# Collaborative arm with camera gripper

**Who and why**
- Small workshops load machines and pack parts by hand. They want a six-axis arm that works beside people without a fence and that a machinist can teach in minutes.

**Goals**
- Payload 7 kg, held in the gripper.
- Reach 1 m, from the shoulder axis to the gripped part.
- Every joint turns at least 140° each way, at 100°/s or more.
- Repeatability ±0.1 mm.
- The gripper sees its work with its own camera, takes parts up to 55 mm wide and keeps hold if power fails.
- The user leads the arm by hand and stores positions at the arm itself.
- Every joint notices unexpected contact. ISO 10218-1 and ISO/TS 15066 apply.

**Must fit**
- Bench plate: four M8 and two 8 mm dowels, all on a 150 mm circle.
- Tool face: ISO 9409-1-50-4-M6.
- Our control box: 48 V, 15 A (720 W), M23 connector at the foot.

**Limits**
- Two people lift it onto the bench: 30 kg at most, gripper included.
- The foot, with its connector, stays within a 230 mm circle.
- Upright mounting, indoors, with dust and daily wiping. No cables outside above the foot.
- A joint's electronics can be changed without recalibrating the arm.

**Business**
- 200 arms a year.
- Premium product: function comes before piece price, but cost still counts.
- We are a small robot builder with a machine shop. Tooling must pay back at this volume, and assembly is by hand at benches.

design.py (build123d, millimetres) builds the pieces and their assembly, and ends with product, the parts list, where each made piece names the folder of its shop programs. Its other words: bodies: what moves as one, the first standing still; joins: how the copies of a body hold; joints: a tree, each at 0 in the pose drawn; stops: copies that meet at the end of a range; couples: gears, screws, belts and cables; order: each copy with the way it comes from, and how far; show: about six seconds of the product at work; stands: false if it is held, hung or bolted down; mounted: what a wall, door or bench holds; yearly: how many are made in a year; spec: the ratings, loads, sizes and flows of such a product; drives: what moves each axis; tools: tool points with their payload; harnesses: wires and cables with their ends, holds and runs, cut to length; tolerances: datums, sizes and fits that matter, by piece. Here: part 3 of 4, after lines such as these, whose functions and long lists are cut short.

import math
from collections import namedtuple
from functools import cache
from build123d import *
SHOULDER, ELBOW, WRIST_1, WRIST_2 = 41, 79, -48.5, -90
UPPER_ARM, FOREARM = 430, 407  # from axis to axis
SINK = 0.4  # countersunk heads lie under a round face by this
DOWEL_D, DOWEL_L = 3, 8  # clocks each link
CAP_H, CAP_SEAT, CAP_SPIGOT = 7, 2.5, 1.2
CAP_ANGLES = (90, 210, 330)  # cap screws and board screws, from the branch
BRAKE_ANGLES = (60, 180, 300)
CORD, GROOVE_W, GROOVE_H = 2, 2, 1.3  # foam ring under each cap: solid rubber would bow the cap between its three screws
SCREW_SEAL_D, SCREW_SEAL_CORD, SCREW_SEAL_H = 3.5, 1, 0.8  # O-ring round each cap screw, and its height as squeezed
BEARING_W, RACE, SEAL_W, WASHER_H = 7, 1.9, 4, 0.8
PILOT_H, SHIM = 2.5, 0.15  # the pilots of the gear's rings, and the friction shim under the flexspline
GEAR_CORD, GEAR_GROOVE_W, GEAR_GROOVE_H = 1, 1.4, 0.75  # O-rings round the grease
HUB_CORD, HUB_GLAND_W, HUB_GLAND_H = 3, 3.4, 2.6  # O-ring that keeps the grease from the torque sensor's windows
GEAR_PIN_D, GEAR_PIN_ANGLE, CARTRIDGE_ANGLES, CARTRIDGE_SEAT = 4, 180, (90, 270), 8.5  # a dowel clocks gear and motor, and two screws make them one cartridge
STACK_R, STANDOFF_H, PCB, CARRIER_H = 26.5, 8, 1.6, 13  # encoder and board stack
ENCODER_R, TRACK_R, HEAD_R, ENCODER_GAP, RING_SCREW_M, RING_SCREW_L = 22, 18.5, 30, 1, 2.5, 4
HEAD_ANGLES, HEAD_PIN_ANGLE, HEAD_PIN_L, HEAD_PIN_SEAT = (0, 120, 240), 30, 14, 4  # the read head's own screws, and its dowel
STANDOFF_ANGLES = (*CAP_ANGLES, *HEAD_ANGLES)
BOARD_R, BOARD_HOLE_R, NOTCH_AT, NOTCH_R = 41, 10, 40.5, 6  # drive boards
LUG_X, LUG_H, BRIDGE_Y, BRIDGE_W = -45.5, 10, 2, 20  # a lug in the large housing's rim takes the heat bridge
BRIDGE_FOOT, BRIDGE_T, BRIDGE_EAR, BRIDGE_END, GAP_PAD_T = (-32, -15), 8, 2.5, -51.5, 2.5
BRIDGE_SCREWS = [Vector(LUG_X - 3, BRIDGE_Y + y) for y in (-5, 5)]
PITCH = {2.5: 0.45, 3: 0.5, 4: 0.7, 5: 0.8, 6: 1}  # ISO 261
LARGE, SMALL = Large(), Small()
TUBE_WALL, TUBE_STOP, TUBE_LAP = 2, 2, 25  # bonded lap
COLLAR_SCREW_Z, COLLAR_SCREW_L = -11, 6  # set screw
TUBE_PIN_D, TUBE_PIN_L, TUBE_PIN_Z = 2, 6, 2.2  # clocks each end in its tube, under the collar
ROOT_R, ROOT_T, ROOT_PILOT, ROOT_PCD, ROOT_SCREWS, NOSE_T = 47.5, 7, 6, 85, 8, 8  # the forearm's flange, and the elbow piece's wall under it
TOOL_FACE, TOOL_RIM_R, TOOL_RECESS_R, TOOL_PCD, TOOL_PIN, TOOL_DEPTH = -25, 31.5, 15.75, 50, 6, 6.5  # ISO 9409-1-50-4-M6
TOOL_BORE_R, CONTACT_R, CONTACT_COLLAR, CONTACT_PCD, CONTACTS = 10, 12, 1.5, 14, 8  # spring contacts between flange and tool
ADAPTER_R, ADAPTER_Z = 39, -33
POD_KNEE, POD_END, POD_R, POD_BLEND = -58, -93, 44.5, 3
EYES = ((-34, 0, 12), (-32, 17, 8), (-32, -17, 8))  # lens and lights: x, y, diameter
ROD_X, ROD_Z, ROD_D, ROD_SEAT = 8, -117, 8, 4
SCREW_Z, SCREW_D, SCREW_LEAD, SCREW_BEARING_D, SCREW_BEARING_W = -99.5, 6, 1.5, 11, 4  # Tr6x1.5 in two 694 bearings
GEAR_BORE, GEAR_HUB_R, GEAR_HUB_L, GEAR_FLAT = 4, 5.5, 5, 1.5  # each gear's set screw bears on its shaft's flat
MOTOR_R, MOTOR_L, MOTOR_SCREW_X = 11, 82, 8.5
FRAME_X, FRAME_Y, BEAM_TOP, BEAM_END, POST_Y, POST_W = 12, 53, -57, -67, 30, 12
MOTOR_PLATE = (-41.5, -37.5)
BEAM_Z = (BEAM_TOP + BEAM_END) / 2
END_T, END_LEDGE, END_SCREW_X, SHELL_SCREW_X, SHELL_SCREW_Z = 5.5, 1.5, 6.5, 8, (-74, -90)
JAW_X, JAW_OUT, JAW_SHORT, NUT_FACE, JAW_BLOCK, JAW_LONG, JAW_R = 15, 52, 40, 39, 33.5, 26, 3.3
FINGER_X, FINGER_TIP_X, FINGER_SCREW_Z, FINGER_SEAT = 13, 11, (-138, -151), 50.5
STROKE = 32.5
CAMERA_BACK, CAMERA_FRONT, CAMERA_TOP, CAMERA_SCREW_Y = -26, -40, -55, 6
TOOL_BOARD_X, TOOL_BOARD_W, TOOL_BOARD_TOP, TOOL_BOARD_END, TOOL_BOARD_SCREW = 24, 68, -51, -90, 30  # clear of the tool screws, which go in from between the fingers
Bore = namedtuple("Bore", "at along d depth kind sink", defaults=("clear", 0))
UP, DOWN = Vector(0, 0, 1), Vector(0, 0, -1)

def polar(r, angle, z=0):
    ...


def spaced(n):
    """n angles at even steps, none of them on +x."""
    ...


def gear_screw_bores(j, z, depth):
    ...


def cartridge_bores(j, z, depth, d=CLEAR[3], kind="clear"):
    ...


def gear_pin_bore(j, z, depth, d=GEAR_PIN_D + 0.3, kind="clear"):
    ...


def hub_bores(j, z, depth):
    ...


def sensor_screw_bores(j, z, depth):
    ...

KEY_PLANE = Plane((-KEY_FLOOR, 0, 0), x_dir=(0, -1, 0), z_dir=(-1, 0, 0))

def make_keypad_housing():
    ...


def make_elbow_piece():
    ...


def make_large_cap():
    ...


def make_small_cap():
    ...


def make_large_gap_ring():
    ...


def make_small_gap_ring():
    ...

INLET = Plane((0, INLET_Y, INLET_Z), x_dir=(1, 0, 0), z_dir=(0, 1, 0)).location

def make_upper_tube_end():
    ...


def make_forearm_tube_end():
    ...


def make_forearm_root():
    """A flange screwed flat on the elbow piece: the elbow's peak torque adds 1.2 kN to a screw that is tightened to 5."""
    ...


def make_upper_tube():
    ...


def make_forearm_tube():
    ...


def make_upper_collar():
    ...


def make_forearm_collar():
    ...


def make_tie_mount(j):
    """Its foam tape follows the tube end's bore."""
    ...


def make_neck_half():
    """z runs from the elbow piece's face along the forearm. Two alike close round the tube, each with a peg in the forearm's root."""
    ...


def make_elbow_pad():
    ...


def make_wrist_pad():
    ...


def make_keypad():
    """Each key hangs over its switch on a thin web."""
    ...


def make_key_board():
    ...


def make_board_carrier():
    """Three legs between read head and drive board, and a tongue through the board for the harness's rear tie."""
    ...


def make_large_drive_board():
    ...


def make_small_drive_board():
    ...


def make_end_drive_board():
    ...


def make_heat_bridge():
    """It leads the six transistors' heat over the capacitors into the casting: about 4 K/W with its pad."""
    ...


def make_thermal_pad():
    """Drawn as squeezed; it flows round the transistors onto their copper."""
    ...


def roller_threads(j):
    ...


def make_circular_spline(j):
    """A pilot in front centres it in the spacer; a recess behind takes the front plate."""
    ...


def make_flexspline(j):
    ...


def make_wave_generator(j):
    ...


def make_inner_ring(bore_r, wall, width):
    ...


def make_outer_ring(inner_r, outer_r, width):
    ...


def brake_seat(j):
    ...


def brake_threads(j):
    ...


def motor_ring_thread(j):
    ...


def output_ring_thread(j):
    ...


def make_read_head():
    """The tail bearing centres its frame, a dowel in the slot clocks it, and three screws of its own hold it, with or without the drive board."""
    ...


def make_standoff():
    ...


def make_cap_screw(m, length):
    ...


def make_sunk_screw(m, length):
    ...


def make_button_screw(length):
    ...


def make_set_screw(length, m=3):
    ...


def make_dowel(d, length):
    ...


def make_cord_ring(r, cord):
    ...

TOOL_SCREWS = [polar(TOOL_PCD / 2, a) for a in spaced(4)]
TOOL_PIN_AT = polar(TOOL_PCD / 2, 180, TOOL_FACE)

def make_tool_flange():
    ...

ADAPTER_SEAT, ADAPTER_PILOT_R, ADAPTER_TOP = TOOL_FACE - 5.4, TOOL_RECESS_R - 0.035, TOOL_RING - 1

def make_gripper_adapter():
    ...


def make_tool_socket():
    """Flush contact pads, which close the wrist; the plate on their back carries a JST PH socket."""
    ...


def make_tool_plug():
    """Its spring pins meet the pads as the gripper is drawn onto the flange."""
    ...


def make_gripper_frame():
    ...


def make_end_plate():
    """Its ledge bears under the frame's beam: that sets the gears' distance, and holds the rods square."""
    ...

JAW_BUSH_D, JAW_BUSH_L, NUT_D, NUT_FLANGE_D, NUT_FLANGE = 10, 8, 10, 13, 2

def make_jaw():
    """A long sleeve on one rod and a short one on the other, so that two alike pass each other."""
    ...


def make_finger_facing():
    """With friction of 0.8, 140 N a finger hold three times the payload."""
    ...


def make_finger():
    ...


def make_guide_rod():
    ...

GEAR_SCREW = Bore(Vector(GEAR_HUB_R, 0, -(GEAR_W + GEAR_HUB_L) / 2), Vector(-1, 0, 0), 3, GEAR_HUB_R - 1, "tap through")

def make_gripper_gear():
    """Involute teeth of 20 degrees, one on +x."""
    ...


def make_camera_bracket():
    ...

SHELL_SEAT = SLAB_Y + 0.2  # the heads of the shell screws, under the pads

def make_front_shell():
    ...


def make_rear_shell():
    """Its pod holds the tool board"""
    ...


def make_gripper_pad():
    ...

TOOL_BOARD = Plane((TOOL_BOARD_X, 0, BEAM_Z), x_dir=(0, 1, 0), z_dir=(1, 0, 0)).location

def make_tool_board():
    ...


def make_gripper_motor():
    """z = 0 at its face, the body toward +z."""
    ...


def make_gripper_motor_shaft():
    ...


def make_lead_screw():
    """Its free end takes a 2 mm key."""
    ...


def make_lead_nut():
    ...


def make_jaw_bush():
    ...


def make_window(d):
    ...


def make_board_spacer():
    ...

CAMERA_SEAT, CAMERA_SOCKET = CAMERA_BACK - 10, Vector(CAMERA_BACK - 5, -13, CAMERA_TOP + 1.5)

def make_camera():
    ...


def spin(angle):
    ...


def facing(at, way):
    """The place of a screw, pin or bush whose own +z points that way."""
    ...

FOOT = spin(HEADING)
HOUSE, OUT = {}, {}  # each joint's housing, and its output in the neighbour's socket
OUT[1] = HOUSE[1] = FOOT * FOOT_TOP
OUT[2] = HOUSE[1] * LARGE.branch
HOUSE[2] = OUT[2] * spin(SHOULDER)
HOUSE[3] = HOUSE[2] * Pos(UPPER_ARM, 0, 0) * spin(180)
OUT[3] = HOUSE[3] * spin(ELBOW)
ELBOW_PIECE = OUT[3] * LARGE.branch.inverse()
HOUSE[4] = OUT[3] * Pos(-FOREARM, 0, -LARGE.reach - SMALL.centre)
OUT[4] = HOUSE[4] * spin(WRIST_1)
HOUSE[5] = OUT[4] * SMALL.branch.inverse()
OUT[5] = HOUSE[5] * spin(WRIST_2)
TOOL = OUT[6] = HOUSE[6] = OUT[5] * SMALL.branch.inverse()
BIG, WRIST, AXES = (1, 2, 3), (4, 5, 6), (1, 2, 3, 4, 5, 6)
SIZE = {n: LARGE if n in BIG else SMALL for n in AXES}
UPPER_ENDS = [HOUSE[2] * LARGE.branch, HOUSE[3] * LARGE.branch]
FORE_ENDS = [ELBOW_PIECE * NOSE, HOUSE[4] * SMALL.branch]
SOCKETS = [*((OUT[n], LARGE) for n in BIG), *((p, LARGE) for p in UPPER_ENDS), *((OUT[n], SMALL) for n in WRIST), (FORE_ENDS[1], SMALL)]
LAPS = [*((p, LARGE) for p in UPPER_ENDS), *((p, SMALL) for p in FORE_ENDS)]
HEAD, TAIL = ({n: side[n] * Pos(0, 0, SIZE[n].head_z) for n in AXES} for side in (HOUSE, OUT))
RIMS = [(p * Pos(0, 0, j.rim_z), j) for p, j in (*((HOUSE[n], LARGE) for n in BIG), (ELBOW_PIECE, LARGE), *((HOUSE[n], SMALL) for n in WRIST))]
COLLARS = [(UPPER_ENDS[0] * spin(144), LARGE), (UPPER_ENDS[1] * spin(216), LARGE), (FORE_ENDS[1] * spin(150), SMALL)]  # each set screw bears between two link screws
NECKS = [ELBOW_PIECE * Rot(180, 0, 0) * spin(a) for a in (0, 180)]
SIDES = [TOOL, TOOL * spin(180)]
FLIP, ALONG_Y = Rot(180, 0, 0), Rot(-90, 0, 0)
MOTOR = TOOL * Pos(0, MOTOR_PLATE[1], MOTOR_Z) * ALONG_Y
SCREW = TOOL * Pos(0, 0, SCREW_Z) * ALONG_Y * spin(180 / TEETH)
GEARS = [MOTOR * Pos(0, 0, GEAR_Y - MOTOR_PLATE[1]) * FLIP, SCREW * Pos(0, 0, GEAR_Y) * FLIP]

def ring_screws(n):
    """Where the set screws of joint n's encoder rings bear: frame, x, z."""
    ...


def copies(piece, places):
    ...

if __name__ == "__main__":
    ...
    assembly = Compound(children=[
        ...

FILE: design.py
        *copies(make_cap_screw(SMALL.gear_m, SMALL.gear_l), (HOUSE[n] * Pos(b.at) * FLIP for n in WRIST for b in gear_screw_bores(SMALL, 1 + SMALL.gear_m, 0))),  # Small gear screw
        *copies(make_cap_screw(3, LARGE.cartridge_l), (HOUSE[n] * Pos(b.at) * FLIP for n in BIG for b in cartridge_bores(LARGE, CARTRIDGE_SEAT, 0))),  # Large cartridge screw
        *copies(make_cap_screw(3, SMALL.cartridge_l), (HOUSE[n] * Pos(b.at) * FLIP for n in WRIST for b in cartridge_bores(SMALL, CARTRIDGE_SEAT, 0))),  # Small cartridge screw
        *copies(make_dowel(GEAR_PIN_D, LARGE.pin_l), (HOUSE[n] * Pos(gear_pin_bore(LARGE, LARGE.cup_z - 6, 0).at) for n in BIG)),  # Large gear dowel
        *copies(make_dowel(GEAR_PIN_D, SMALL.pin_l), (HOUSE[n] * Pos(gear_pin_bore(SMALL, SMALL.cup_z - 6, 0).at) for n in WRIST)),  # Small gear dowel
        *copies(make_cap_screw(LARGE.hub_m, LARGE.hub_l), (OUT[n] * Pos(b.at) for n in BIG for b in hub_bores(LARGE, LARGE.cup_z + LARGE.boss_t, 0))),  # Large hub screw
        *copies(make_cap_screw(SMALL.hub_m, SMALL.hub_l), (OUT[n] * Pos(b.at) for n in WRIST for b in hub_bores(SMALL, SMALL.cup_z + SMALL.boss_t, 0))),  # Small hub screw
        *copies(make_cap_screw(LARGE.rim_m, LARGE.rim_l), (OUT[n] * Pos(b.at) * FLIP for n in BIG for b in sensor_screw_bores(LARGE, LARGE.web_z, 0))),  # Large sensor screw
        *copies(make_cap_screw(SMALL.rim_m, SMALL.rim_l), (OUT[n] * Pos(b.at) * FLIP for n in WRIST for b in sensor_screw_bores(SMALL, SMALL.web_z, 0))),  # Small sensor screw
        *copies(make_cap_screw(3, LARGE.brake_screw), (HOUSE[n] * Pos(polar(LARGE.brake_pcd / 2, a, brake_seat(LARGE))) for n in BIG for a in BRAKE_ANGLES)),  # Large brake screw
        *copies(make_cap_screw(3, SMALL.brake_screw), (HOUSE[n] * Pos(polar(SMALL.brake_pcd / 2, a, brake_seat(SMALL))) for n in WRIST for a in BRAKE_ANGLES)),  # Small brake screw
        *copies(make_sunk_screw(LARGE.link_m, LARGE.link_l), (p * facing(polar(j.spigot_r - SINK, a, j.link_z), polar(1, a)) for p, j in SOCKETS if j is LARGE for a in spaced(j.link_n))),  # Large link screw
        *copies(make_sunk_screw(SMALL.link_m, SMALL.link_l), (p * facing(polar(j.spigot_r - SINK, a, j.link_z), polar(1, a)) for p, j in SOCKETS if j is SMALL for a in spaced(j.link_n))),  # Small link screw
        *copies(make_large_cap(), (p for p, j in RIMS if j is LARGE)),  # Large cap
        *copies(make_small_cap(), (p for p, j in RIMS if j is SMALL)),  # Small cap
        *copies(make_cord_ring(LARGE.groove_r, CORD), (p * Pos(0, 0, -GROOVE_H / 2) for p, j in RIMS if j is LARGE)),  # Large cap seal
        *copies(make_cord_ring(SMALL.groove_r, CORD), (p * Pos(0, 0, -GROOVE_H / 2) for p, j in RIMS if j is SMALL)),  # Small cap seal
        *copies(make_cord_ring((SCREW_SEAL_D + SCREW_SEAL_CORD) / 2, SCREW_SEAL_CORD), (p * Pos(polar(j.cap_screw_r, a, -CAP_SPIGOT - SCREW_SEAL_H / 2)) for p, j in RIMS for a in CAP_ANGLES)),  # Cap O-ring
        *copies(make_large_gap_ring(), (OUT[2], OUT[3])),  # Large gap ring
        *copies(make_small_gap_ring(), (OUT[n] for n in WRIST)),  # Small gap ring
        *copies(make_circular_spline(LARGE), (HOUSE[n] for n in (1, 3))),  # Large circular spline
        *copies(make_flexspline(LARGE), (OUT[n] for n in (1, 3))),  # Large flexspline
        *copies(make_wave_generator(LARGE), (HOUSE[n] for n in (1, 3))),  # Large wave generator
        HOUSE[2] * make_circular_spline(LARGE),  # Shoulder circular spline-1
        OUT[2] * make_flexspline(LARGE),  # Shoulder flexspline-1
        HOUSE[2] * make_wave_generator(LARGE),  # Shoulder wave generator-1
        *copies(make_circular_spline(SMALL), (HOUSE[n] for n in WRIST)),  # Small circular spline
        *copies(make_flexspline(SMALL), (OUT[n] for n in WRIST)),  # Small flexspline
        *copies(make_wave_generator(SMALL), (HOUSE[n] for n in WRIST)),  # Small wave generator
        *copies(make_standoff(), (HOUSE[n] * spin(a) * Pos(STACK_R, 0, SIZE[n].back_z) * spin(30) for n in AXES for a in STANDOFF_ANGLES)),  # Standoff
        *copies(make_dowel(DOWEL_D, HEAD_PIN_L), (HOUSE[n] * Pos(polar(STACK_R, HEAD_PIN_ANGLE, SIZE[n].back_z - HEAD_PIN_SEAT)) for n in AXES)),  # Head dowel
        *copies(make_cap_screw(3, 6), (HEAD[n] * Pos(polar(STACK_R, a, PCB)) for n in AXES for a in HEAD_ANGLES)),  # Head screw
        *copies(make_read_head(), (HOUSE[n] * Pos(0, 0, SIZE[n].head_z) for n in AXES)),  # Encoder read head
        *copies(make_board_carrier(), (HOUSE[n] * Pos(0, 0, SIZE[n].head_z + PCB) for n in AXES)),  # Board carrier
        *copies(make_large_drive_board(), (HOUSE[n] * Pos(0, 0, LARGE.board_z) for n in BIG)),  # Large drive board
        *copies(make_small_drive_board(), (HOUSE[n] * Pos(0, 0, SMALL.board_z) for n in (4, 5))),  # Small drive board
        HOUSE[6] * Pos(0, 0, SMALL.board_z) * make_end_drive_board(),  # End drive board-1

        *copies(make_heat_bridge(), (HOUSE[n] for n in BIG)),  # Heat bridge
        *copies(make_thermal_pad(), (HOUSE[n] for n in BIG)),  # Thermal pad
        *copies(make_button_screw(8), (HOUSE[n] * Pos(p + UP * (LARGE.rim_z + BRIDGE_EAR)) for n in BIG for p in BRIDGE_SCREWS)),  # Bridge screw
        *copies(make_cap_screw(3, 20), (HOUSE[n] * Pos(polar(STACK_R, a, SIZE[n].board_z + PCB)) for n in AXES for a in CAP_ANGLES)),  # Board screw
        *copies(make_cap_screw(3, 10), (p * Pos(polar(j.cap_screw_r, a, CAP_SEAT)) for p, j in RIMS for a in CAP_ANGLES)),  # Cap screw
        *copies(make_dowel(DOWEL_D, DOWEL_L), (p * Pos(j.dowel_r, 0, -j.socket_h - DOWEL_L / 2) for p, j in SOCKETS)),  # Link dowel
        ELBOW_PIECE * Pos(ROOT_PCD / 2, 0, -DOWEL_L / 2) * make_dowel(DOWEL_D, DOWEL_L),  # Root dowel-1
        HOUSE[6] * make_keypad_housing(),  # Keypad housing-1
        ELBOW_PIECE * make_elbow_piece(),  # Elbow piece-1
        UPPER_ENDS[0] * Pos(0, 0, TUBE_STOP) * make_upper_tube(),  # Upper tube-1
        *copies(make_upper_tube_end(), UPPER_ENDS),  # Upper tube end
        *copies(make_upper_collar(), (p for p, j in COLLARS if j is LARGE)),  # Upper collar
        FORE_ENDS[0] * Pos(0, 0, TUBE_STOP) * make_forearm_tube(),  # Forearm tube-1
        FORE_ENDS[0] * make_forearm_root(),  # Forearm root-1
        FORE_ENDS[1] * make_forearm_tube_end(),  # Forearm tube end-1
        *copies(make_cap_screw(5, 16), (FORE_ENDS[0] * Pos(polar(ROOT_PCD / 2, a, TUBE_STOP)) for a in spaced(ROOT_SCREWS))),  # Root screw
        *copies(make_dowel(TUBE_PIN_D, TUBE_PIN_L), (p * facing((j.tube_r - 0.2, 0, TUBE_STOP + TUBE_PIN_Z), (-1, 0, 0)) for p, j in LAPS)),  # Tube pin
        *copies(make_tie_mount(LARGE), UPPER_ENDS),  # Upper tie mount
        *copies(make_tie_mount(SMALL), FORE_ENDS),  # Forearm tie mount
        COLLARS[2][0] * make_forearm_collar(),  # Forearm collar-1
        *copies(make_set_screw(COLLAR_SCREW_L), (p * facing((j.spigot_r + COLLAR_SCREW_L, 0, COLLAR_SCREW_Z), (1, 0, 0)) for p, j in COLLARS)),  # Collar screw
        *copies(make_neck_half(), NECKS),  # Neck half
        HOUSE[3] * make_elbow_pad(),  # Elbow pad-1
        HOUSE[6] * make_wrist_pad(),  # Wrist pad-1
        HOUSE[6] * make_keypad(),  # Keypad-1
        HOUSE[6] * KEY_PLANE.location * make_key_board(),  # Key board-1
        TOOL * make_tool_flange(),  # Tool flange-1
        TOOL * make_gripper_adapter(),  # Gripper adapter-1
        TOOL * make_tool_socket(),  # Tool socket-1
        TOOL * make_tool_plug(),  # Tool plug-1
        TOOL * Pos(TOOL_PIN_AT + DOWN * 6.5) * make_dowel(TOOL_PIN, 12),  # Tool pin-1
        *copies(make_cap_screw(6, 16), (TOOL * Pos(p + UP * ADAPTER_Z) * FLIP for p in TOOL_SCREWS)),  # Tool screw
        TOOL * make_gripper_frame(),  # Gripper frame-1
        *copies(make_cap_screw(5, 12), (p * Pos(0, POST_Y, ADAPTER_SEAT) for p in SIDES)),  # Frame screw
        *copies(make_end_plate(), SIDES),  # End plate
        *copies(make_cap_screw(4, 12), (p * Pos(x, FRAME_Y + END_T, BEAM_Z) * ALONG_Y for p in SIDES for x in (END_SCREW_X, -END_SCREW_X))),  # End plate screw
        MOTOR * make_gripper_motor(),  # Gripper motor-1
        MOTOR * make_gripper_motor_shaft(),  # Gripper motor shaft-1
        *copies(make_sunk_screw(2.5, 8), (MOTOR * Pos(x, 0, MOTOR_PLATE[0] - MOTOR_PLATE[1]) * FLIP for x in (MOTOR_SCREW_X, -MOTOR_SCREW_X))),  # Motor screw
        *copies(make_gripper_gear(), GEARS),  # Gripper gear
        *copies(make_set_screw(GEAR_HUB_R - GEAR_FLAT), (p * facing(GEAR_SCREW.at, (1, 0, 0)) for p in GEARS)),  # Gear set screw
        SCREW * make_lead_screw(),  # Lead screw-1
        *copies(make_lead_nut(), (p * Pos(0, 0, SCREW_Z) * ALONG_Y for p in SIDES)),  # Lead nut
        *copies(make_inner_ring(GEAR_BORE / 2, 1.2, SCREW_BEARING_W), (p * Pos(0, FRAME_Y, SCREW_Z) * ALONG_Y for p in SIDES)),  # Screw bearing inner ring
        *copies(make_outer_ring(GEAR_BORE / 2 + 1.2, SCREW_BEARING_D / 2, SCREW_BEARING_W), (p * Pos(0, FRAME_Y, SCREW_Z) * ALONG_Y for p in SIDES)),  # Screw bearing outer ring
        *copies(make_guide_rod(), (p * Pos(-ROD_X, 0, ROD_Z) * ALONG_Y for p in SIDES)),  # Guide rod
        *copies(make_jaw(), SIDES),  # Jaw
        *copies(make_jaw_bush(), (p * Pos(x, y, ROD_Z) * ALONG_Y for p in SIDES for x, y in ((-ROD_X, JAW_LONG), (-ROD_X, JAW_OUT - JAW_BUSH_L), (ROD_X, JAW_OUT - JAW_BUSH_L)))),  # Jaw bush
        *copies(make_finger(), SIDES),  # Finger
        *copies(make_finger_facing(), SIDES),  # Finger facing
        *copies(make_sunk_screw(3, 8), (p * Pos(0, FINGER_SEAT, z) * ALONG_Y for p in SIDES for z in FINGER_SCREW_Z)),  # Finger screw
        TOOL * make_camera_bracket(),  # Camera bracket-1
        TOOL * make_camera(),  # Camera-1
        *copies(make_cap_screw(3, 30), (TOOL * facing((CAMERA_SEAT, y, BEAM_Z), (-1, 0, 0)) for y in (CAMERA_SCREW_Y, -CAMERA_SCREW_Y))),  # Camera screw
        TOOL * Pos(*EYES[0][:2], POD_END + 0.2) * make_window(EYES[0][2]),  # Lens window-1
        *copies(make_window(EYES[1][2]), (TOOL * Pos(x, y, POD_END + 0.2) for x, y, d in EYES[1:])),  # Light window
        TOOL * TOOL_BOARD * make_tool_board(),  # Tool board-1
        *copies(make_board_spacer(), (TOOL * TOOL_BOARD * Pos(x, 0, 0) for x in (TOOL_BOARD_SCREW, -TOOL_BOARD_SCREW))),  # Board spacer
        *copies(make_cap_screw(3, 20), (TOOL * TOOL_BOARD * Pos(x, 0, PCB) for x in (TOOL_BOARD_SCREW, -TOOL_BOARD_SCREW))),  # Tool board screw
        TOOL * make_front_shell(),  # Front shell-1
        TOOL * make_rear_shell(),  # Rear shell-1
        *copies(make_sunk_screw(3, 8), (p * Pos(x, SHELL_SEAT, z) * ALONG_Y for p in SIDES for x in (SHELL_SCREW_X, -SHELL_SCREW_X) for z in SHELL_SCREW_Z)),  # Shell screw
        *copies(make_gripper_pad(), SIDES),  # Gripper pad
    ])


# ---------------------------------------------------------------- the product

CHARCOAL, LIME = "#34373c", "#9bcb2a"
PAINT, BAR, CASTING, STEEL = f"{CHARCOAL} paint", "aluminium 6061-T6", "aluminium A356", "alloy steel 42CrMo4"  # the castings are ordered in T6
RATIO = {1: 120, 2: 160, 3: 120, 4: 100, 5: 100, 6: 100}
AXIS_NAME = {1: "base", 2: "shoulder", 3: "elbow", 4: "wrist 1", 5: "wrist 2", 6: "wrist 3"}
HOUSE_BODY = {1: "turret", 2: "upper arm", 3: "upper arm", 4: "forearm", 5: "wrist link 1", 6: "wrist link 2"}
OUT_BODY = {1: "foot", 2: "turret", 3: "forearm", 4: "wrist link 1", 5: "wrist link 2", 6: "tool"}
TRAVEL = {1: (180, 0), 2: (180, SHOULDER), 3: (160, ELBOW), 4: (180, WRIST_1), 5: (180, 0), 6: (180, 0)}
RATING = {1: (140, 330, 120), 2: (190, 350, 120), 3: (95, 200, 150), 4: (30, 60, 180), 5: (30, 60, 180), 6: (28, 57, 180)}  # N m, peak N m, degrees a second


def made(material, finish, *names):
    return {name: {"folder": name.lower().replace(" ", "_"), "material": material, "finish": finish} for name in names}


def sized(*names):
    return [f"{j.name} {name}" for j in (LARGE, SMALL) for name in names]


def bought(name, material, grams, finish=None, **more):  # a unit of several materials names its main one
    return {"bought": name, "material": material, "grams": grams, "finish": finish or material, **more}


def threads(bores):
    return [{"male": False, "d": b.d, "pitch": PITCH[b.d], "from": list(b.at), "to": list(b.at + b.along * b.depth)} for b in bores]


def gear_set(name, size, ratio, grams):
    unit = f"strain wave gear set, cup type, size {size}, ratio {ratio}:1"  # catalogue teeth and cam, ordered with this arm's flange, boss and holes
    return {f"{name} {part}": bought(unit, "steel", g) for part, g in zip(("circular spline", "flexspline", "wave generator"), grams)}


ENCODER = "dual absolute magnetic ring encoder, 17 bit motor and 20 bit output, each on its own SPI, 3.3 V"  # ordered with this arm's hubs, and its head in an aluminium frame


def joint_parts(j, bearing, motor_nm, brake_nm, grams):
    motor = f"frameless brushless servo motor {2 * j.stator_r:g} x {j.stack_l}, 48 V, {motor_nm} N m"
    roller = f"crossed roller bearing {2 * j.roller_r:g} x {2 * j.gear_r:g} x {j.roller_w}, sealed, with mounting holes"  # no stock size: the gear's maker supplies it on the gear's hole circles
    brake = f"spring-applied holding brake 48 V, {brake_nm} N m" + (", with hand release" if j is LARGE else "")
    parts = {"stator": bought(motor, "copper", grams["stator"]), "rotor": bought(motor, "steel", grams["rotor"], "blackened steel"),
             "crossed roller outer ring": bought(roller, "steel", grams["outer"]), "crossed roller inner ring": bought(roller, "steel", grams["inner"], threads=threads(roller_threads(j))),
             "brake": bought(brake, "steel", grams["brake"], "zinc steel", threads=threads(brake_threads(j))),
             "brake disc": bought(brake, "steel", grams["disc"], "blackened steel"), "brake hub": bought(brake, "steel", grams["hub"]),
             "rotor bearing outer ring": bought(bearing, "steel", 16), "rotor bearing inner ring": bought(bearing, "steel", 8),
             "wave washer": bought(f"wave spring washer for a {2 * j.bearing_r:g} mm bearing seat, free height {2 * WASHER_H}", "spring steel", 1),
             "lip seal": bought(f"radial shaft seal {2 * j.lip_r:g} x {2 * j.seal_r:g} x {SEAL_W} NBR", "rubber NBR", 3, "black rubber"),
             "inner seal": bought(f"radial shaft seal {2 * j.shaft_r} x {2 * j.cam_r} x {j.cam_seal_w} NBR", "rubber NBR", 1.5, "black rubber"),
             "gear O-ring": {"bought": f"ORING {2 * j.spacer_r}x{GEAR_CORD}"}, "hub O-ring": {"bought": f"ORING {2 * j.boss_r}x{HUB_CORD}"},
             "friction shim": bought(f"diamond-coated friction shim {2 * j.boss_r} x {SHIM}", "steel", grams["shim"], "nickel"),
             "gauge bridge": bought(f"two strain gauge full bridges on a flex ring {2 * j.beam_r:g}, each with a 24 bit converter and an RS-485 line, 3.3 V", "polyimide", 2, "#b9742a plastic"),
             "motor encoder ring": bought(ENCODER, "aluminium", 16, "blackened steel", threads=threads([motor_ring_thread(j)])),
             "output encoder ring": bought(ENCODER, "aluminium", 19, "blackened steel", threads=threads([output_ring_thread(j)])),
             "gear screw": {"bought": f"ISO4762 M{j.gear_m}x{j.gear_l}"}, "hub screw": {"bought": f"ISO4762 M{j.hub_m}x{j.hub_l}"},
             "sensor screw": {"bought": f"ISO4762 M{j.rim_m}x{j.rim_l}"}, "cartridge screw": {"bought": f"ISO4762 M3x{j.cartridge_l}"}, "gear dowel": {"bought": f"ISO2338 {GEAR_PIN_D}x{j.pin_l}"},
             "brake screw": {"bought": f"ISO4762 M3x{j.brake_screw}"}, "link screw": {"bought": f"ISO10642 M{j.link_m}x{j.link_l}"},
             "cap seal": bought(f"closed-cell silicone foam cord ring {math.floor(2 * j.groove_r - CORD)} x {CORD}", "silicone foam", 0.4, "black rubber")}
    return {f"{j.name} {name}": part for name, part in parts.items()}


GRIP_MOTOR = "DC gear motor 22 mm with planetary gearbox 21:1 and encoder, 24 V 20 W, 0.32 N m at 520 rpm"
GRIP_SCREW = f"lead screw Tr{SCREW_D}x{SCREW_LEAD}, right and left hand, with two bronze nuts"  # ordered with its ends machined
PIECES = {
    **made(CASTING, PAINT, *sized("housing"), "Keypad housing", "Elbow piece"),
    **made(CASTING, "aluminium", "Foot"),
    **made("PA12", PAINT, "Front shell", "Rear shell", "Finger"),
    **made("PA12", "white plastic", *sized("bore liner")),
    **made("PA6-GF30", "black plastic", "Board carrier"),
    **made("PC-ABS", f"{CHARCOAL} plastic", *sized("cap"), "Front shroud", "Rear shroud", "Neck half"),
    **made("rubber EPDM", "#2e3135 rubber", *sized("gap ring")),
    **made("rubber NBR", "#2e3135 rubber", "Finger facing"),
    **made("TPU", f"{LIME} plastic", "Elbow pad", "Wrist pad", "Gripper pad"),
    **made("silicone", "#aee03a plastic", "Keypad"),
    **made(BAR, PAINT, "Upper tube", "Forearm tube", "Upper collar", "Forearm collar", "Tool flange"),
    **made(BAR, "aluminium", *sized("motor housing", "front plate", "spacer"), "Upper tube end", "Forearm tube end", "Forearm root", "Gripper adapter", "Gripper frame", "Camera bracket", "Heat bridge"),
    **made("aluminium 7075-T6", "black anodised aluminium", "Jaw", "End plate"),
    **made(STEEL, "blackened steel", *sized("rotor shaft")),
    **made("stainless steel 304", "chrome", *sized("output shaft")),
    **made("aluminium 7075-T6", "aluminium", *sized("torque sensor")),
    **made("hardened shaft steel", "chrome", "Guide rod"),
    **made("brass C360", "brass", "Gripper gear"),
    **made("FR4", "green", *sized("drive board"), "End drive board", "Tool board", "Key board"),
    **gear_set("Large", 32, RATIO[1], (290, 95, 330)), **gear_set("Shoulder", 32, RATIO[2], (290, 95, 330)), **gear_set("Small", 20, RATIO[4], (133, 33, 68)),
    **joint_parts(LARGE, "deep groove ball bearing 6806, 30 x 42 x 7", 1.6, 2, dict(stator=400, rotor=130, outer=410, inner=220, brake=270, disc=25, hub=14, shim=1.3)),
    **joint_parts(SMALL, "BEARING 6805", 0.45, 0.5, dict(stator=130, rotor=38, outer=200, inner=118, brake=125, disc=6, hub=11, shim=0.5)),
    "Encoder read head": bought(ENCODER, "aluminium", 13, "#1d3f8f plastic"),
    **{f"Tail bearing {ring} ring": bought("sealed deep groove ball bearing 6705, 25 x 32 x 4", "steel", grams) for ring, grams in (("inner", 3), ("outer", 4))},
    "Tool socket": bought(f"sealed contact pad insert, {CONTACTS} poles, 3 A, with locating peg and JST PH socket", "PBT-GF30", 4, "black plastic"),
    "Tool plug": bought(f"spring pin insert, {CONTACTS} poles, 3 A, with key and leads", "PBT-GF30", 5, "black plastic"),
    "Standoff": bought(f"hexagon standoff M3 x {STANDOFF_H}, male-female", "brass", 2, threads=[*threads([Bore(Vector(0, 0, STANDOFF_H), DOWN, 3, 5.5)]), {"male": True, "d": 3, "pitch": PITCH[3], "from": [0, 0, 0], "to": [0, 0, -5]}]),
    "Base socket": bought("M23 flange socket, 16 contacts 8 A, earth on its shell, with leads", "brass", 60, "nickel"),
    "Gripper motor": bought(GRIP_MOTOR, "steel", 155, threads=threads(Bore(Vector(x, 0, 0), UP, 2.5, 5) for x in (MOTOR_SCREW_X, -MOTOR_SCREW_X))),
    "Gripper motor shaft": bought(GRIP_MOTOR, "steel", 2),
    "Lead screw": bought(GRIP_SCREW, "stainless steel", 22), "Lead nut": bought(GRIP_SCREW, "bronze", 4),
    **{f"Screw bearing {ring} ring": bought("deep groove ball bearing 694, 4 x 11 x 4", "steel", grams) for ring, grams in (("inner", 0.5), ("outer", 1.2))},
    "Jaw bush": bought(f"PTFE-lined plain bush {ROD_D} x {JAW_BUSH_D} x {JAW_BUSH_L}", "bronze", 2),
    "Camera": bought("camera module 5 MP with image processor, lens and two LED lights, 10BASE-T1S, 5 V 2.5 W", "aluminium", 35, "black plastic"),
    "Lens window": bought("glass window 12 x 1", "glass", 0.3, "clear"), "Light window": bought("glass window 8 x 1", "glass", 0.1, "clear"),
    **{f"{tube} tie mount": bought("self-adhesive cable tie mount 12 x 8", "PA6", 0.3, "white plastic") for tube in ("Upper", "Forearm")},
    "Board spacer": bought(f"spacer sleeve 3.2 x 6 x {TOOL_BOARD_X - FRAME_X}", "brass", 2),
    "Thermal pad": bought(f"thermal gap pad, putty-soft silicone, 6 W/mK, {BRIDGE_FOOT[1] - BRIDGE_FOOT[0]} x {BRIDGE_W} x 3, tacky on one side", "silicone", 3, "grey rubber"),
    "Bridge screw": {"bought": "ISO7380 M3x8"}, "Head dowel": {"bought": f"ISO2338 {DOWEL_D}x{HEAD_PIN_L}"},
    "Cap O-ring": {"bought": f"ORING {SCREW_SEAL_D}x{SCREW_SEAL_CORD}"},
    "Insert": {"bought": "INSERT M3x4"}, "Link dowel": {"bought": f"ISO2338 {DOWEL_D}x{DOWEL_L}"}, "Tool pin": {"bought": f"ISO2338 {TOOL_PIN}x12"},
    "Root dowel": {"bought": f"ISO2338 {DOWEL_D}x{DOWEL_L}"}, "Tube pin": {"bought": f"ISO2338 {TUBE_PIN_D}x{TUBE_PIN_L}"}, "Encoder set screw": {"bought": f"ISO4026 M{RING_SCREW_M}x{RING_SCREW_L}"},
    **{name: {"bought": f"ISO4762 {size}", "finish": "blackened steel"} for name, size in {
        "Socket screw": "M3x8", "Cover screw": "M3x10", "Cap screw": "M3x10", "Board screw": "M3x20", "Head screw": "M3x6", "Tool screw": "M6x16", "Frame screw": "M5x12",
        "Camera screw": "M3x30", "Tool board screw": "M3x20", "Root screw": "M5x16", "End plate screw": "M4x12"}.items()},
    "Collar screw": {"bought": f"ISO4026 M3x{COLLAR_SCREW_L}", "finish": "blackened steel"}, "Gear set screw": {"bought": f"ISO4026 M3x{GEAR_HUB_R - GEAR_FLAT:g}"},
    "Motor screw": {"bought": "ISO10642 M2.5x8"}, "Shell screw": {"bought": "ISO10642 M3x8"},
    "Finger screw": {"bought": "ISO10642 M3x8", "finish": "blackened steel"},
}


def at(place, *point):
    return [round(v, 3) for v in (place * Pos(Vector(*point))).position]


def way(place, *direction):
    return [round(v, 6) for v in (place * Pos(Vector(*direction))).position - place.position]


def run_of(name, count, k=0):
    """The copies of a piece that is used count at a time, at its k-th place."""
    return [f"{name}-{k * count + i + 1}" for i in range(count)]


def copies_of(n, name, count):
    """Joint n's copies of a piece."""
    if name[0].isupper():
        return run_of(name, count, n - 1)
    if (n, name) == (6, "housing"):
        return ["Keypad housing-1"]
    if (n, name) == (6, "drive board"):
        return ["End drive board-1"]
    if n in BIG and name in ("circular spline", "flexspline", "wave generator"):
        return [f"Shoulder {name}-1" if n == 2 else f"Large {name}-{(n + 1) // 2}"]
    return run_of(f"{SIZE[n].name} {name}", count, (n - 1) % 3)


def copy_of(n, name):
    return copies_of(n, name, 1)[0]


def link_screws(k):
    j = SOCKETS[k][1]
    return run_of(f"{j.name} link screw", j.link_n, k % 5)


def cap_parts(k):
    """Seals, cap and screws on the k-th rim."""
    name, number = RIMS[k][1].name, k % 4 + 1
    return [f"{name} cap seal-{number}", *run_of("Cap O-ring", 3, k)], [f"{name} cap-{number}"], run_of("Cap screw", 3, k)


SOCKET_IN = ["Foot-1", copy_of(1, "housing"), "Elbow piece-1", copy_of(2, "housing"), copy_of(3, "housing"), copy_of(5, "housing"), copy_of(6, "housing"), "Tool flange-1", copy_of(4, "housing")]
LAP_OF = [*run_of("Upper tube end", 2), "Forearm root-1", "Forearm tube end-1"]
RIM_OF = [*(copy_of(n, "housing") for n in BIG), "Elbow piece-1", *(copy_of(n, "housing") for n in WRIST)]

BODIES = {
    "foot": ["Foot-1", "Front shroud-1", "Rear shroud-1", "Base socket-1", *run_of("Socket screw", 4), *run_of("Cover screw", 4), *run_of("Insert", 4)],
    "turret": ["Large gap ring-1"],
    "upper arm": ["Upper tube-1", *LAP_OF[:2], *run_of("Tube pin", 2), *run_of("Upper tie mount", 2), *run_of("Upper collar", 2), *run_of("Collar screw", 2), "Elbow pad-1"],
    "forearm": ["Elbow piece-1", "Large gap ring-2", "Forearm tube-1", *LAP_OF[2:], *run_of("Tube pin", 2, 1), *run_of("Forearm tie mount", 2), "Forearm collar-1", "Collar screw-3",
                "Root dowel-1", *run_of("Root screw", ROOT_SCREWS), *run_of("Neck half", 2), *run_of("Cover screw", 2, 2), *run_of("Insert", 2, 2)],
    "wrist link 1": ["Small gap ring-1"],
    "wrist link 2": ["Small gap ring-2", "Wrist pad-1", "Keypad-1", "Key board-1"],
    "tool": ["Small gap ring-3", *(c for name, count in {
        "Tool flange": 1, "Tool socket": 1, "Tool plug": 1, "Gripper adapter": 1, "Tool pin": 1, "Tool screw": 4, "Gripper frame": 1, "Frame screw": 2, "End plate": 2, "End plate screw": 4, "Gripper motor": 1, "Motor screw": 2,
        "Screw bearing outer ring": 2, "Guide rod": 2, "Camera bracket": 1, "Camera": 1, "Camera screw": 2, "Lens window": 1, "Light window": 2, "Tool board": 1, "Board spacer": 2,
        "Tool board screw": 2, "Front shell": 1, "Rear shell": 1, "Shell screw": 8, "Gripper pad": 2}.items() for c in run_of(name, count))],
    "grip pinion": ["Gripper motor shaft-1", "Gripper gear-1", "Gear set screw-1"],
    "grip screw": ["Lead screw-1", "Gripper gear-2", "Gear set screw-2", *run_of("Screw bearing inner ring", 2)],
    **{f"jaw {k + 1}": [c for name, count in (("Jaw", 1), ("Finger", 1), ("Finger facing", 1), ("Lead nut", 1), ("Jaw bush", 3), ("Finger screw", 2)) for c in run_of(name, count, k)] for k in (0, 1)},
}
# "glue" is epoxy in tubes, stators, gauges and contact inserts, retaining compound on shafts and in seats, and adhesive film under pads, facings, key board, windows and tie mounts
JOINS = [
    *([f"Insert-{k + 1}", host, "press"] for k, host in enumerate(4 * ["Rear shroud-1"] + ["Neck half-2", "Neck half-1"])),  # knurled, and melted in
    *([f"Link dowel-{k + 1}", host, "press"] for k, host in enumerate(SOCKET_IN)),
    *([end, f"{end.split()[0]} {other}", "glue"] for k, end in enumerate(LAP_OF) for other in ("tube-1", f"tie mount-{k % 2 + 1}")),
    *([f"Tube pin-{k}", end, "press"] for k, end in enumerate(LAP_OF, 1)), ["Root dowel-1", "Elbow piece-1", "press"],
    ["Elbow pad-1", copy_of(3, "housing"), "glue"], ["Wrist pad-1", copy_of(6, "housing"), "glue"], ["Key board-1", copy_of(6, "housing"), "glue"],
    ["Tool pin-1", "Gripper adapter-1", "press"], ["Tool socket-1", "Tool flange-1", "glue"], ["Tool plug-1", "Gripper adapter-1", "glue"],
    *(join for k in (1, 2) for join in ([f"Screw bearing inner ring-{k}", "Lead screw-1", "glue"], [f"Lead nut-{k}", f"Jaw-{k}", "press"], [f"Finger facing-{k}", f"Finger-{k}", "glue"],
                                        *([f"Gripper pad-{k}", f"{half} shell-1", "snap"] for half in ("Front", "Rear")), *([bush, f"Jaw-{k}", "press"] for bush in run_of("Jaw bush", 3, k - 1)))),
    *([window, "Front shell-1", "glue"] for window in ("Lens window-1", *run_of("Light window", 2))),
]
JOINTS, COUPLES, DRIVES = [], [], []
for n in AXES:
    j, name = SIZE[n], AXIS_NAME[n]
    inner, outer, set_screws = (copies_of(n, p, 2) for p in ("rotor bearing inner ring", "rotor bearing outer ring", "Encoder set screw"))
    BODIES[HOUSE_BODY[n]] += [*(copy_of(n, p) for p in ("housing", "motor housing", "stator", "wave washer", "front plate", "lip seal", "circular spline", "spacer", "gear dowel", "crossed roller outer ring", "brake",
                                                     "Encoder read head", "Head dowel", "Tail bearing outer ring", "Board carrier", "drive board")),
                              *outer, *(c for p, count in (("gear screw", j.gear_n), ("cartridge screw", 2), ("gear O-ring", 3), ("brake screw", 3), ("Standoff", 6), ("Head screw", 3), ("Board screw", 3)) for c in copies_of(n, p, count))]
    if n in BIG:
        BODIES[HOUSE_BODY[n]] += [copy_of(n, "Heat bridge"), copy_of(n, "Thermal pad"), *copies_of(n, "Bridge screw", 2)]
        JOINS += [[copy_of(n, "Thermal pad"), copy_of(n, "Heat bridge"), "glue"]]
    BODIES[OUT_BODY[n]] += [*(copy_of(n, p) for p in ("crossed roller inner ring", "flexspline", "friction shim", "hub O-ring", "output shaft", "torque sensor", "gauge bridge", "bore liner", "output encoder ring", "Tail bearing inner ring")),
                            *copies_of(n, "hub screw", j.hub_n), *copies_of(n, "sensor screw", j.rim_n), set_screws[1]]
    BODIES[f"{name} rotor"] = [*(copy_of(n, p) for p in ("rotor shaft", "rotor", "wave generator", "inner seal", "brake hub", "brake disc", "motor encoder ring")), *inner, set_screws[0]]
    JOINS += [[copy_of(n, a), copy_of(n, b), how] for a, b, how in (
        ("stator", "motor housing", "glue"), ("rotor", "rotor shaft", "glue"), ("wave generator", "rotor shaft", "glue"), ("brake hub", "rotor shaft", "glue"), ("inner seal", "wave generator", "press"),
        ("lip seal", "front plate", "press"), ("gear dowel", "spacer", "press"), ("output shaft", "torque sensor", "press"), ("Tail bearing inner ring", "output encoder ring", "press"),
        ("gauge bridge", "torque sensor", "glue"), ("bore liner", "torque sensor", "glue"), ("output encoder ring", "output shaft", "glue"), ("Head dowel", "brake", "press"))]
    JOINS += [*([ring, copy_of(n, "rotor shaft"), "press"] for ring in inner), [outer[0], copy_of(n, "front plate"), "glue"]]
    carried = n <= 2  # joints 1 and 2 stand on their outputs and turn their housings
    on, moves = (OUT_BODY[n], HOUSE_BODY[n]) if carried else (HOUSE_BODY[n], OUT_BODY[n])
    each_way, pose = TRAVEL[n]
    JOINTS += [{"name": name, "type": "hinge", "on": on, "moves": moves, "at": at(HOUSE[n], 0, 0, 1 + j.roller_w / 2), "axis": way(HOUSE[n], UP), "range": [-each_way - pose, each_way - pose]},
               {"name": f"{name} motor", "type": "hinge", "on": HOUSE_BODY[n], "moves": f"{name} rotor", "at": at(HOUSE[n], 0, 0, j.stack_z), "axis": way(HOUSE[n], UP)}]
    COUPLES += [{"follows": f"{name} motor", "drive": name, "ratio": RATIO[n] if carried else -RATIO[n], "between": [copy_of(n, "wave generator"), copy_of(n, "flexspline")], "unit": True}]
    DRIVES += [{"joint": name, "by": [copy_of(n, "stator"), copy_of(n, "rotor")], **dict(zip(("rated", "peak", "speed"), RATING[n])), "brake": True}]
for members in BODIES.values():
    members += [c for k, host in enumerate(SOCKET_IN) if host in members for c in (f"Link dowel-{k + 1}", *link_screws(k))]
    members += [c for k, host in enumerate(RIM_OF) if host in members for names in cap_parts(k) for c in names]

OVERRUN = FRAME_Y - JAW_OUT
JOINTS += [{"name": "grip", "type": "slide", "on": "tool", "moves": "jaw 1", "at": at(TOOL, -ROD_X, JAW_BLOCK, ROD_Z), "axis": way(TOOL, 0, -1, 0), "range": [-OVERRUN, STROKE]},
           {"name": "grip 2", "type": "slide", "on": "tool", "moves": "jaw 2", "at": at(TOOL, ROD_X, -JAW_BLOCK, ROD_Z), "axis": way(TOOL, 0, 1, 0), "range": [-OVERRUN, STROKE]},
           {"name": "lead screw", "type": "hinge", "on": "tool", "moves": "grip screw", "at": at(SCREW), "axis": way(SCREW, UP)},
           {"name": "grip motor", "type": "hinge", "on": "tool", "moves": "grip pinion", "at": at(MOTOR), "axis": way(MOTOR, UP)}]
COUPLES += [{"follows": "lead screw", "drive": "grip", "ratio": 360 / SCREW_LEAD, "between": ["Lead screw-1", "Lead nut-1"], "unit": True},
            {"follows": "grip 2", "drive": "lead screw", "ratio": SCREW_LEAD / 360, "between": ["Lead nut-2", "Lead screw-1"], "unit": True},
            {"follows": "grip motor", "drive": "lead screw", "ratio": -1, "between": run_of("Gripper gear", 2)}]
DRIVES += [{"joint": "grip", "by": ["Gripper motor-1", "Gripper motor shaft-1"], "rated": 440, "peak": 450, "speed": 13}]  # at both nuts, at the driver's limit of 1 A; the bushes' friction leaves 140 N at each fingertip


# ---------------------------------------------------------------- order of assembly
# Screws into metal go in with medium thread lock; those through PC-ABS, which it would crack, have a nylon patch. Neither is drawn
# Preloads, large and small: hub screws (12.9) 14 and 6 kN on a shim with friction 0.4, sensor screws 10 and 6 kN, gear screws 7 and 4 kN.
# They hold 1400 and 240, 630 and 170, 630 and 180 N m, against peaks of 350 and 60.
# Link screws, 5 and 3 kN: closing the loosest fit takes 17 of their 100 kN and 11 of their 36; with friction 0.15 the sockets hold 570 and 125 N m.
# Mastering: the tool flange's recess and pin hole are docked on a post that is dowelled to one plate with the foot, and all six output encoders are zeroed there.

def put(names, place=None, direction=UP, travel=20):
    names = [names] if isinstance(names, str) else list(names)
    return {"put": names, "from": way(place, direction), "travel": travel} if place else {"put": names}


def joint_steps(n):
    """Gear and motor are built apart. The two splines mesh first, in plain view; the wave generator goes in last, turned slowly by its shaft. The cartridge is run in before it goes into its housing.
    A sleeve backs the rear inner ring while the rotor is pressed into it. An anvil backs the sensor's hub while a guide bush leads the output shaft in, wet with retaining compound, its flat toward the link dowel;
    turned on the crossed roller bearing, its tail may run out 0.04 in all. The output encoder ring lies on its flat back on the anvil while a sleeve presses the tail bearing on by its inner ring;
    the two then slide onto the output shaft and into the read head by hand."""
    j, house = SIZE[n], HOUSE[n]
    front, rear = zip(copies_of(n, "rotor bearing inner ring", 2), copies_of(n, "rotor bearing outer ring", 2))
    seals = [[ring] for ring in copies_of(n, "gear O-ring", 3)]
    motor_screw, output_screw = (put(screw, p, BACK) for screw, (p, x, z) in zip(copies_of(n, "Encoder set screw", 2), ring_screws(n)))

    def step(name, direction=None, count=1):
        names = name if not isinstance(name, str) else f"{name} {n}" if name[0] == "@" else copies_of(n, name, count)
        return put(names) if direction is None else put(names, house, direction, j.length)

    def pair(*names):
        return [copy_of(n, name) for name in names]

    return [
        {"group": f"motor {n}", "steps": [step("motor housing"), step("wave washer", DOWN), step(rear, DOWN), step("stator", DOWN)]},
        {"group": f"rotor {n}", "steps": [step("rotor shaft"), step("rotor", UP), step(front, DOWN)]},
        {"group": f"plate {n}", "steps": [step("front plate"), step("lip seal", UP)]},
        {"group": f"drive {n}", "steps": [step("@motor"), *(step(name, DOWN) for name in ("@rotor", "@plate", "wave generator", "inner seal"))]},
        {"group": f"sensor {n}", "steps": [step("torque sensor"), step("gauge bridge", DOWN), step("hub O-ring", UP)]},
        {"group": f"spacer {n}", "steps": [step("spacer"), step("gear dowel", UP)]},
        {"group": f"brake {n}", "steps": [step(pair("brake", "brake disc")), step("Head dowel", UP)]},
        {"group": f"output ring {n}", "steps": [step("output encoder ring"), step(pair("Tail bearing outer ring", "Tail bearing inner ring"), DOWN)]},
        {"group": f"cartridge {n}", "steps": [
            step(pair("crossed roller outer ring", "crossed roller inner ring")), step("@sensor", DOWN), step("sensor screw", DOWN, j.rim_n), step("friction shim", UP), step("flexspline", UP), step("hub screw", UP, j.hub_n),
            *(step(name, UP) for name in ("output shaft", seals[0], "@spacer", seals[1], "circular spline", seals[2], "@drive")), step("cartridge screw", DOWN, 2),
            step("brake hub", UP), step("@brake", UP), step("brake screw", UP, 3), step("motor encoder ring", UP), motor_screw, step("Standoff", UP, 6),
            step("Encoder read head", UP), step("@output ring", UP), output_screw, step("Head screw", UP, 3), step("bore liner", DOWN)]},
        {"group": f"joint {n}", "steps": [
            step("housing"), step("@cartridge", DOWN), step("gear screw", DOWN, j.gear_n), step("Board carrier", UP), step("drive board", UP), step("Board screw", UP, 3),
            *(dowel(k) for k, host in enumerate(SOCKET_IN) if host == copy_of(n, "housing"))]},
    ]


def bridge_steps(n):
    return [{"group": f"heat bridge {n}", "steps": [put(f"Heat bridge-{n}"), put(f"Thermal pad-{n}", HOUSE[n], DOWN)]},
            put(f"@heat bridge {n}", HOUSE[n], UP, 40), put(copies_of(n, "Bridge screw", 2), HOUSE[n])]


def tube_steps(tube, first):
    """The ends are pinned while the epoxy is wet, and cure in a jig that holds their faces square."""
    ends = [(k, LAPS[k][0]) for k in (first, first + 1)]
    return {"group": f"{tube.lower()} tube", "steps": [put(f"{tube} tube-1"), *(step for k, p in ends for step in (put(LAP_OF[k], p, DOWN, 40), put(f"Tube pin-{k + 1}", p, BACK))),
                                                      *(put(f"{tube} tie mount-{k % 2 + 1}", p, DOWN, 40) for k, p in ends)]}


def dowel(k):
    return put(f"Link dowel-{k + 1}", SOCKETS[k][0])


def plugged(k, names, direction, collar=None):
    """A rim goes into its socket, or the socket over the rim, and the radial screws follow; they are tightened crosswise, in two rounds. A collar waits further along its tube meanwhile."""
    place, j = SOCKETS[k]
    steps = [put(names, place, direction, 30), *(put(screw, place, polar(1, a), 35) for screw, a in zip(link_screws(k), spaced(j.link_n)))]
    return [put(collar, place, DOWN, 40), *({**step, "aside": {collar: way(place, 0, 0, 40)}} for step in steps)] if collar else steps


OUTWARD, INWARD, FRONT, BACK = (0, 1, 0), (0, -1, 0), (-1, 0, 0), (1, 0, 0)
ORDER = [
    put("Foot-1"), dowel(0), put("Base socket-1", FOOT * INLET, UP, 30), put(run_of("Socket screw", 4), FOOT * INLET, UP, 40),
    *joint_steps(1), *plugged(0, "@joint 1", UP),
    *joint_steps(2), *plugged(1, "@joint 2", UP),
    tube_steps("Upper", 0),
    *plugged(3, "@upper tube", UP), put("Upper collar-1", UPPER_ENDS[0], UP, UPPER_ARM),
    *joint_steps(3), *plugged(4, "@joint 3", DOWN, "Upper collar-2"),
    {"group": "elbow piece", "steps": [put("Elbow piece-1"), dowel(2), put("Root dowel-1", FORE_ENDS[0])]}, *plugged(2, "@elbow piece", DOWN),
    tube_steps("Forearm", 2),
    put("@forearm tube", FORE_ENDS[0], UP, 30), put(run_of("Root screw", ROOT_SCREWS), FORE_ENDS[0]),

    *joint_steps(4), *plugged(8, "@joint 4", DOWN, "Forearm collar-1"),
    *(put(f"Collar screw-{k}", p, BACK) for k, (p, j) in enumerate(COLLARS, 1)),
    *joint_steps(5), *plugged(5, "@joint 5", DOWN),
    *joint_steps(6), *plugged(6, "@joint 6", DOWN),
    {"group": "keys", "steps": [put("Key board-1"), put("Keypad-1", HOUSE[6], FRONT)]}, put("@keys", HOUSE[6], FRONT),
    {"group": "tool flange", "steps": [put("Tool flange-1"), dowel(7), put("Tool socket-1", TOOL)]}, *plugged(7, "@tool flange", DOWN),
    *({"group": f"jaw {k + 1}", "steps": [put(f"Jaw-{k + 1}"), put(run_of("Jaw bush", 3, k)[0], p, INWARD), put([*run_of("Jaw bush", 3, k)[1:], f"Lead nut-{k + 1}"], p, OUTWARD, 30)]} for k, p in enumerate(SIDES)),
    {"group": "slide", "steps": [
        put("Lead screw-1"), *(put(f"@jaw {k}", p, OUTWARD, 50) for k, p in enumerate(SIDES, 1)),  # the nuts are screwed on, equally far; their thread is drawn plain
        put("Gripper gear-2", TOOL, INWARD, 30), put("Gear set screw-2", SCREW, BACK),
        *(put([f"Screw bearing inner ring-{k}", f"Screw bearing outer ring-{k}"], p, OUTWARD) for k, p in enumerate(SIDES, 1)),
        put(run_of("Guide rod", 2), TOOL, OUTWARD, 120), *(put(f"End plate-{k}", p, OUTWARD) for k, p in enumerate(SIDES, 1))]},
    {"group": "front shell", "steps": [put("Front shell-1"), put(["Lens window-1", *run_of("Light window", 2)], TOOL, DOWN, 40)]},
    *({"group": f"finger {k}", "steps": [put(f"Finger-{k}"), put(f"Finger facing-{k}", p, INWARD)]} for k, p in enumerate(SIDES, 1)),
    {"group": "gripper", "steps": [
        put("Gripper frame-1"), put(["Gripper motor-1", "Gripper motor shaft-1"], TOOL, OUTWARD, 110), put(run_of("Motor screw", 2), TOOL, INWARD), put("Gripper gear-1", TOOL, INWARD), put("Gear set screw-1", TOOL, BACK),
        put("@slide", TOOL, DOWN, 50), *(put(run_of("End plate screw", 2, k), p, OUTWARD) for k, p in enumerate(SIDES)),
        put("Gripper adapter-1", TOOL), put(run_of("Frame screw", 2), TOOL), put("Tool pin-1", TOOL), put("Tool plug-1", TOOL),
        put("Camera bracket-1", TOOL, FRONT, 40), put("Camera-1", TOOL, FRONT), put(run_of("Camera screw", 2), TOOL, FRONT, 40),
        put(run_of("Board spacer", 2), TOOL, BACK, 40), put("Tool board-1", TOOL, BACK, 40), put(run_of("Tool board screw", 2), TOOL, BACK, 40),
        put("@front shell", TOOL, FRONT, 60), put("Rear shell-1", TOOL, BACK, 60),
        *(step for k, p in enumerate(SIDES) for step in (put(run_of("Shell screw", 4, k), p, OUTWARD), put(f"Gripper pad-{k + 1}", p, OUTWARD, 30), put(f"@finger {k + 1}", p, DOWN, 40), put(run_of("Finger screw", 2, k), p, OUTWARD)))]},
    put("@gripper", TOOL, DOWN, 30), put(run_of("Tool screw", 4), TOOL, DOWN, 120),  # the finished gripper; a long key takes its screws in through the open mouth
    # Closed rubber rings: each waits on the next barrel from before its joint is plugged in, and is now stretched over the screws
    *({"put": [ring], "in_place": "opened"} for ring in (*run_of("Large gap ring", 2), *run_of("Small gap ring", 3))),
    *(step for n in BIG for step in bridge_steps(n)),
    *(put(names, p) for k, (p, j) in enumerate(RIMS) for names in cap_parts(k)),
    put("Elbow pad-1", HOUSE[3], FRONT, 80), put("Wrist pad-1", HOUSE[6], FRONT, 70),
    *({"group": f"neck {k + 1}", "steps": [put(f"Neck half-{k + 1}"), put(f"Insert-{6 - k}", p, INWARD)]} for k, p in enumerate(NECKS)),
    *(put(f"@neck {k + 1}", p, OUTWARD, 70) for k, p in enumerate(NECKS)), *(put(f"Cover screw-{k + 5}", p, OUTWARD, 40) for k, p in enumerate(NECKS)),
    {"group": "rear shroud", "steps": [put("Rear shroud-1"), put(run_of("Insert", 4), FOOT, INWARD)]},
    put("@rear shroud", FOOT, OUTWARD, 110), put("Front shroud-1", FOOT, INWARD, 110), put(run_of("Cover screw", 4), FOOT, INWARD, 70),
]


# ---------------------------------------------------------------- wiring
# Rails
#   48 V PELV, 15 A (slow fuse 15 A; 25 A for 3 s) from the control box, through the base socket and from board to board on three wires a pole. The shoulder takes 12.5 A at its rating.
#     The box holds the braking shunt, and earths the arm through the socket's shell.
#   STO1, 48 V, 1.2 A (fused at 2 A) and STO2, 48 V, 10 mA (fused at 0.5 A), through the two contacts of the box's safety relay, which open 0.5 s after the stop button, once the drives have braked.
#     STO1 feeds every gate driver and every brake; STO2 gates them. Both end on the sixth drive board, and neither reaches the tool flange.
#   RELEASE, 48 V, 0.2 A (fused at 0.5 A), from the box's battery through a hold-to-run key. The battery also keeps the boards alive; the chosen joint's brake lifts, and no motor has torque.
#   48 V for the tool, 0.6 A, from the sixth drive board behind a 1 A fuse and two switches in series, one for each stop channel. Its pad is dead after a stop, and while no tool grounds PRESENT.
#   5 V, 1 A and 3.3 V, 0.15 A from the converters on each drive board and on the tool board. 24 V, 1 A from the tool board.
# Each joint, on its own drive board, where a controller and a safety processor check each other; either alone takes the torque away and drops the brake
#   motor: three half bridges, J3, motor lead, 10 A on 30 A terminals (large) or 3 A on a 10 A plug (small), and twice that for under a second
#   brake: fed by STO1 through a 0.5 A fuse, low-side switch, J4, brake lead, 0.17 A
#   motor encoder to the controller, output encoder to the safety processor: an SPI each, J5, encoder lead
#   torque sensor, one bridge to each: an RS-485 line each, J6, six wires of the trunk through that joint's bore
# Keys: analogue input of the sixth drive board, J7, key lead.
# Tool: J8 of the sixth drive board, with an RS-485 line of its own. The CAN FD bus stays in the arm, between 120 ohms in the box and 120 ohms on that board.
# Tool board: gripper motor and its encoder on J2, 1 A; camera and lights on J3, 0.5 A.
#   The motor's current is set and measured. Without FIRM it can't pass 0.3 A: one blocked jaw then presses with 84 N at its facing, or 117 N at its block.
#   The safety processor gives FIRM for 0.15 s (2 mm of travel) to tighten or loosen a grip, with the jaws at the taught width and no side load on the wrist.
# CAN FD, the camera's 10BASE-T1S and the RS-485 lines run in the trunk as twisted pairs.

BUS = ("+48V", "+48V", "+48V", "CANH", "STO1", "T1P", "RELEASE", "GND", "GND", "GND", "CANL", "STO2", "T1N")  # from pin 1 onward
TOOL_BUS = ("+48V_TOOL", "GND", "PRESENT", "FIRM", "TOOL_A", "TOOL_B", "T1P", "T1N")
GAUGE_BUS = ("+3V3", "GAUGE1_A", "GAUGE1_B", "GND", "GAUGE2_A", "GAUGE2_B")
ENCODER_BUS = ("+3V3", "GND", "SCK", "MISO", "CS_MOTOR", "SCK_2", "MISO_2", "CS_OUTPUT")
PHASES = {LARGE: "WUV", SMALL: "UVW"}
ARM_PINS, TOOL_PINS, GAUGE_PINS = ([(net, k, k) for k, net in enumerate(bus, 1)] for bus in (BUS, TOOL_BUS, GAUGE_BUS))
PAIRS = (("CANH", "CANL"), ("T1P", "T1N"), ("GAUGE1_A", "GAUGE1_B"), ("GAUGE2_A", "GAUGE2_B"), ("TOOL_A", "TOOL_B"))
COLOURS = {"+48V": "red", "+48V_TOOL": "red", "+48V_BRAKE": "red", "+5V": "red", "+3V3": "red", "GND": "black", "STO1": "orange", "STO2": "violet", "RELEASE": "grey", "PRESENT": "grey", "FIRM": "brown",
           "CANH": "yellow", "CANL": "green", "TOOL_A": "yellow", "TOOL_B": "green", "T1P": "white", "T1N": "blue", "GAUGE1_A": "brown", "GAUGE1_B": "white", "GAUGE2_A": "violet", "GAUGE2_B": "grey"}
TRUNK_AMPS = (15, 15, 12, 8, 6, 4, 0.6)


def cores(pins, a, b, power, amps):
    """Single wires and twisted pairs between two ends. pins: net, its pin at a, its pin at b."""
    sizes = {"STO1": ("AWG26 flex", 1.2), "STO2": ("AWG28 flex", 0.01), "RELEASE": ("AWG28 flex", 0.2), "PRESENT": ("AWG28 flex", 0.01), "FIRM": ("AWG28 flex", 0.01)}
    singles = [[net, f"{a}.{p}", f"{b}.{q}", f"{size} {COLOURS[net]}", load] for net, p, q in pins if net not in sum(PAIRS, ()) for size, load in [sizes.get(net, (power, amps))]]
    pairs = ([[net, str(p), str(q), COLOURS[net], 0.05] for net, p, q in pins if net in pair] for pair in PAIRS)
    return {"wires": singles, "cables": [{"kind": "2x0.08 twisted pair robot cable", "d": 1.4, "from": a, "to": b, "cores": pair} for pair in pairs if pair]}


def wires(nets, a, b, size, amps):
    return [[net, f"{a}.{k}", f"{b}.{k}", f"{size} {COLOURS.get(net, ('yellow', 'brown', 'white', 'blue', 'grey', 'green')[k % 6])}", amps] for k, net in enumerate(nets, 1)]


def plug(n, ref, **more):
    return {"board": copy_of(n, "drive board"), "ref": ref, **more}


def leaving(copy, by, place, point, out, row, **more):
    return {"on": copy, "by": by, "at": at(place, point), "out": way(place, out), "row": way(place, row), **more}


def over_board(n, *points):
    """Points with their heights taken from the top of joint n's board."""
    return [at(HOUSE[n], x, y, SIZE[n].board_z + PCB + z) for x, y, z in points]


def side_run(n, end, hold):
    """From the plug through the board's notch, down beside brake and motor, and out of the branch: to the next joint's axis, or to a mount on the tube's wall."""
    j = SIZE[n]
    beside, short = j.sleeve_r + 6, 0 if hold == "front" else round(j.rim_r - 10)
    return [end, SIDE_RUN[j] - short, *over_board(n, (30, 2, 27), (NOTCH_AT - 2, 1, 18), (NOTCH_AT - 1, 0, 0)), at(HOUSE[n], beside, 0, j.back_z), at(HOUSE[n], beside + 8, 0, j.centre + short + 7), hold]


def built(n):
    """The step that finishes joint n on the bench."""
    return copies_of(n, "Board screw", 3)[-1]
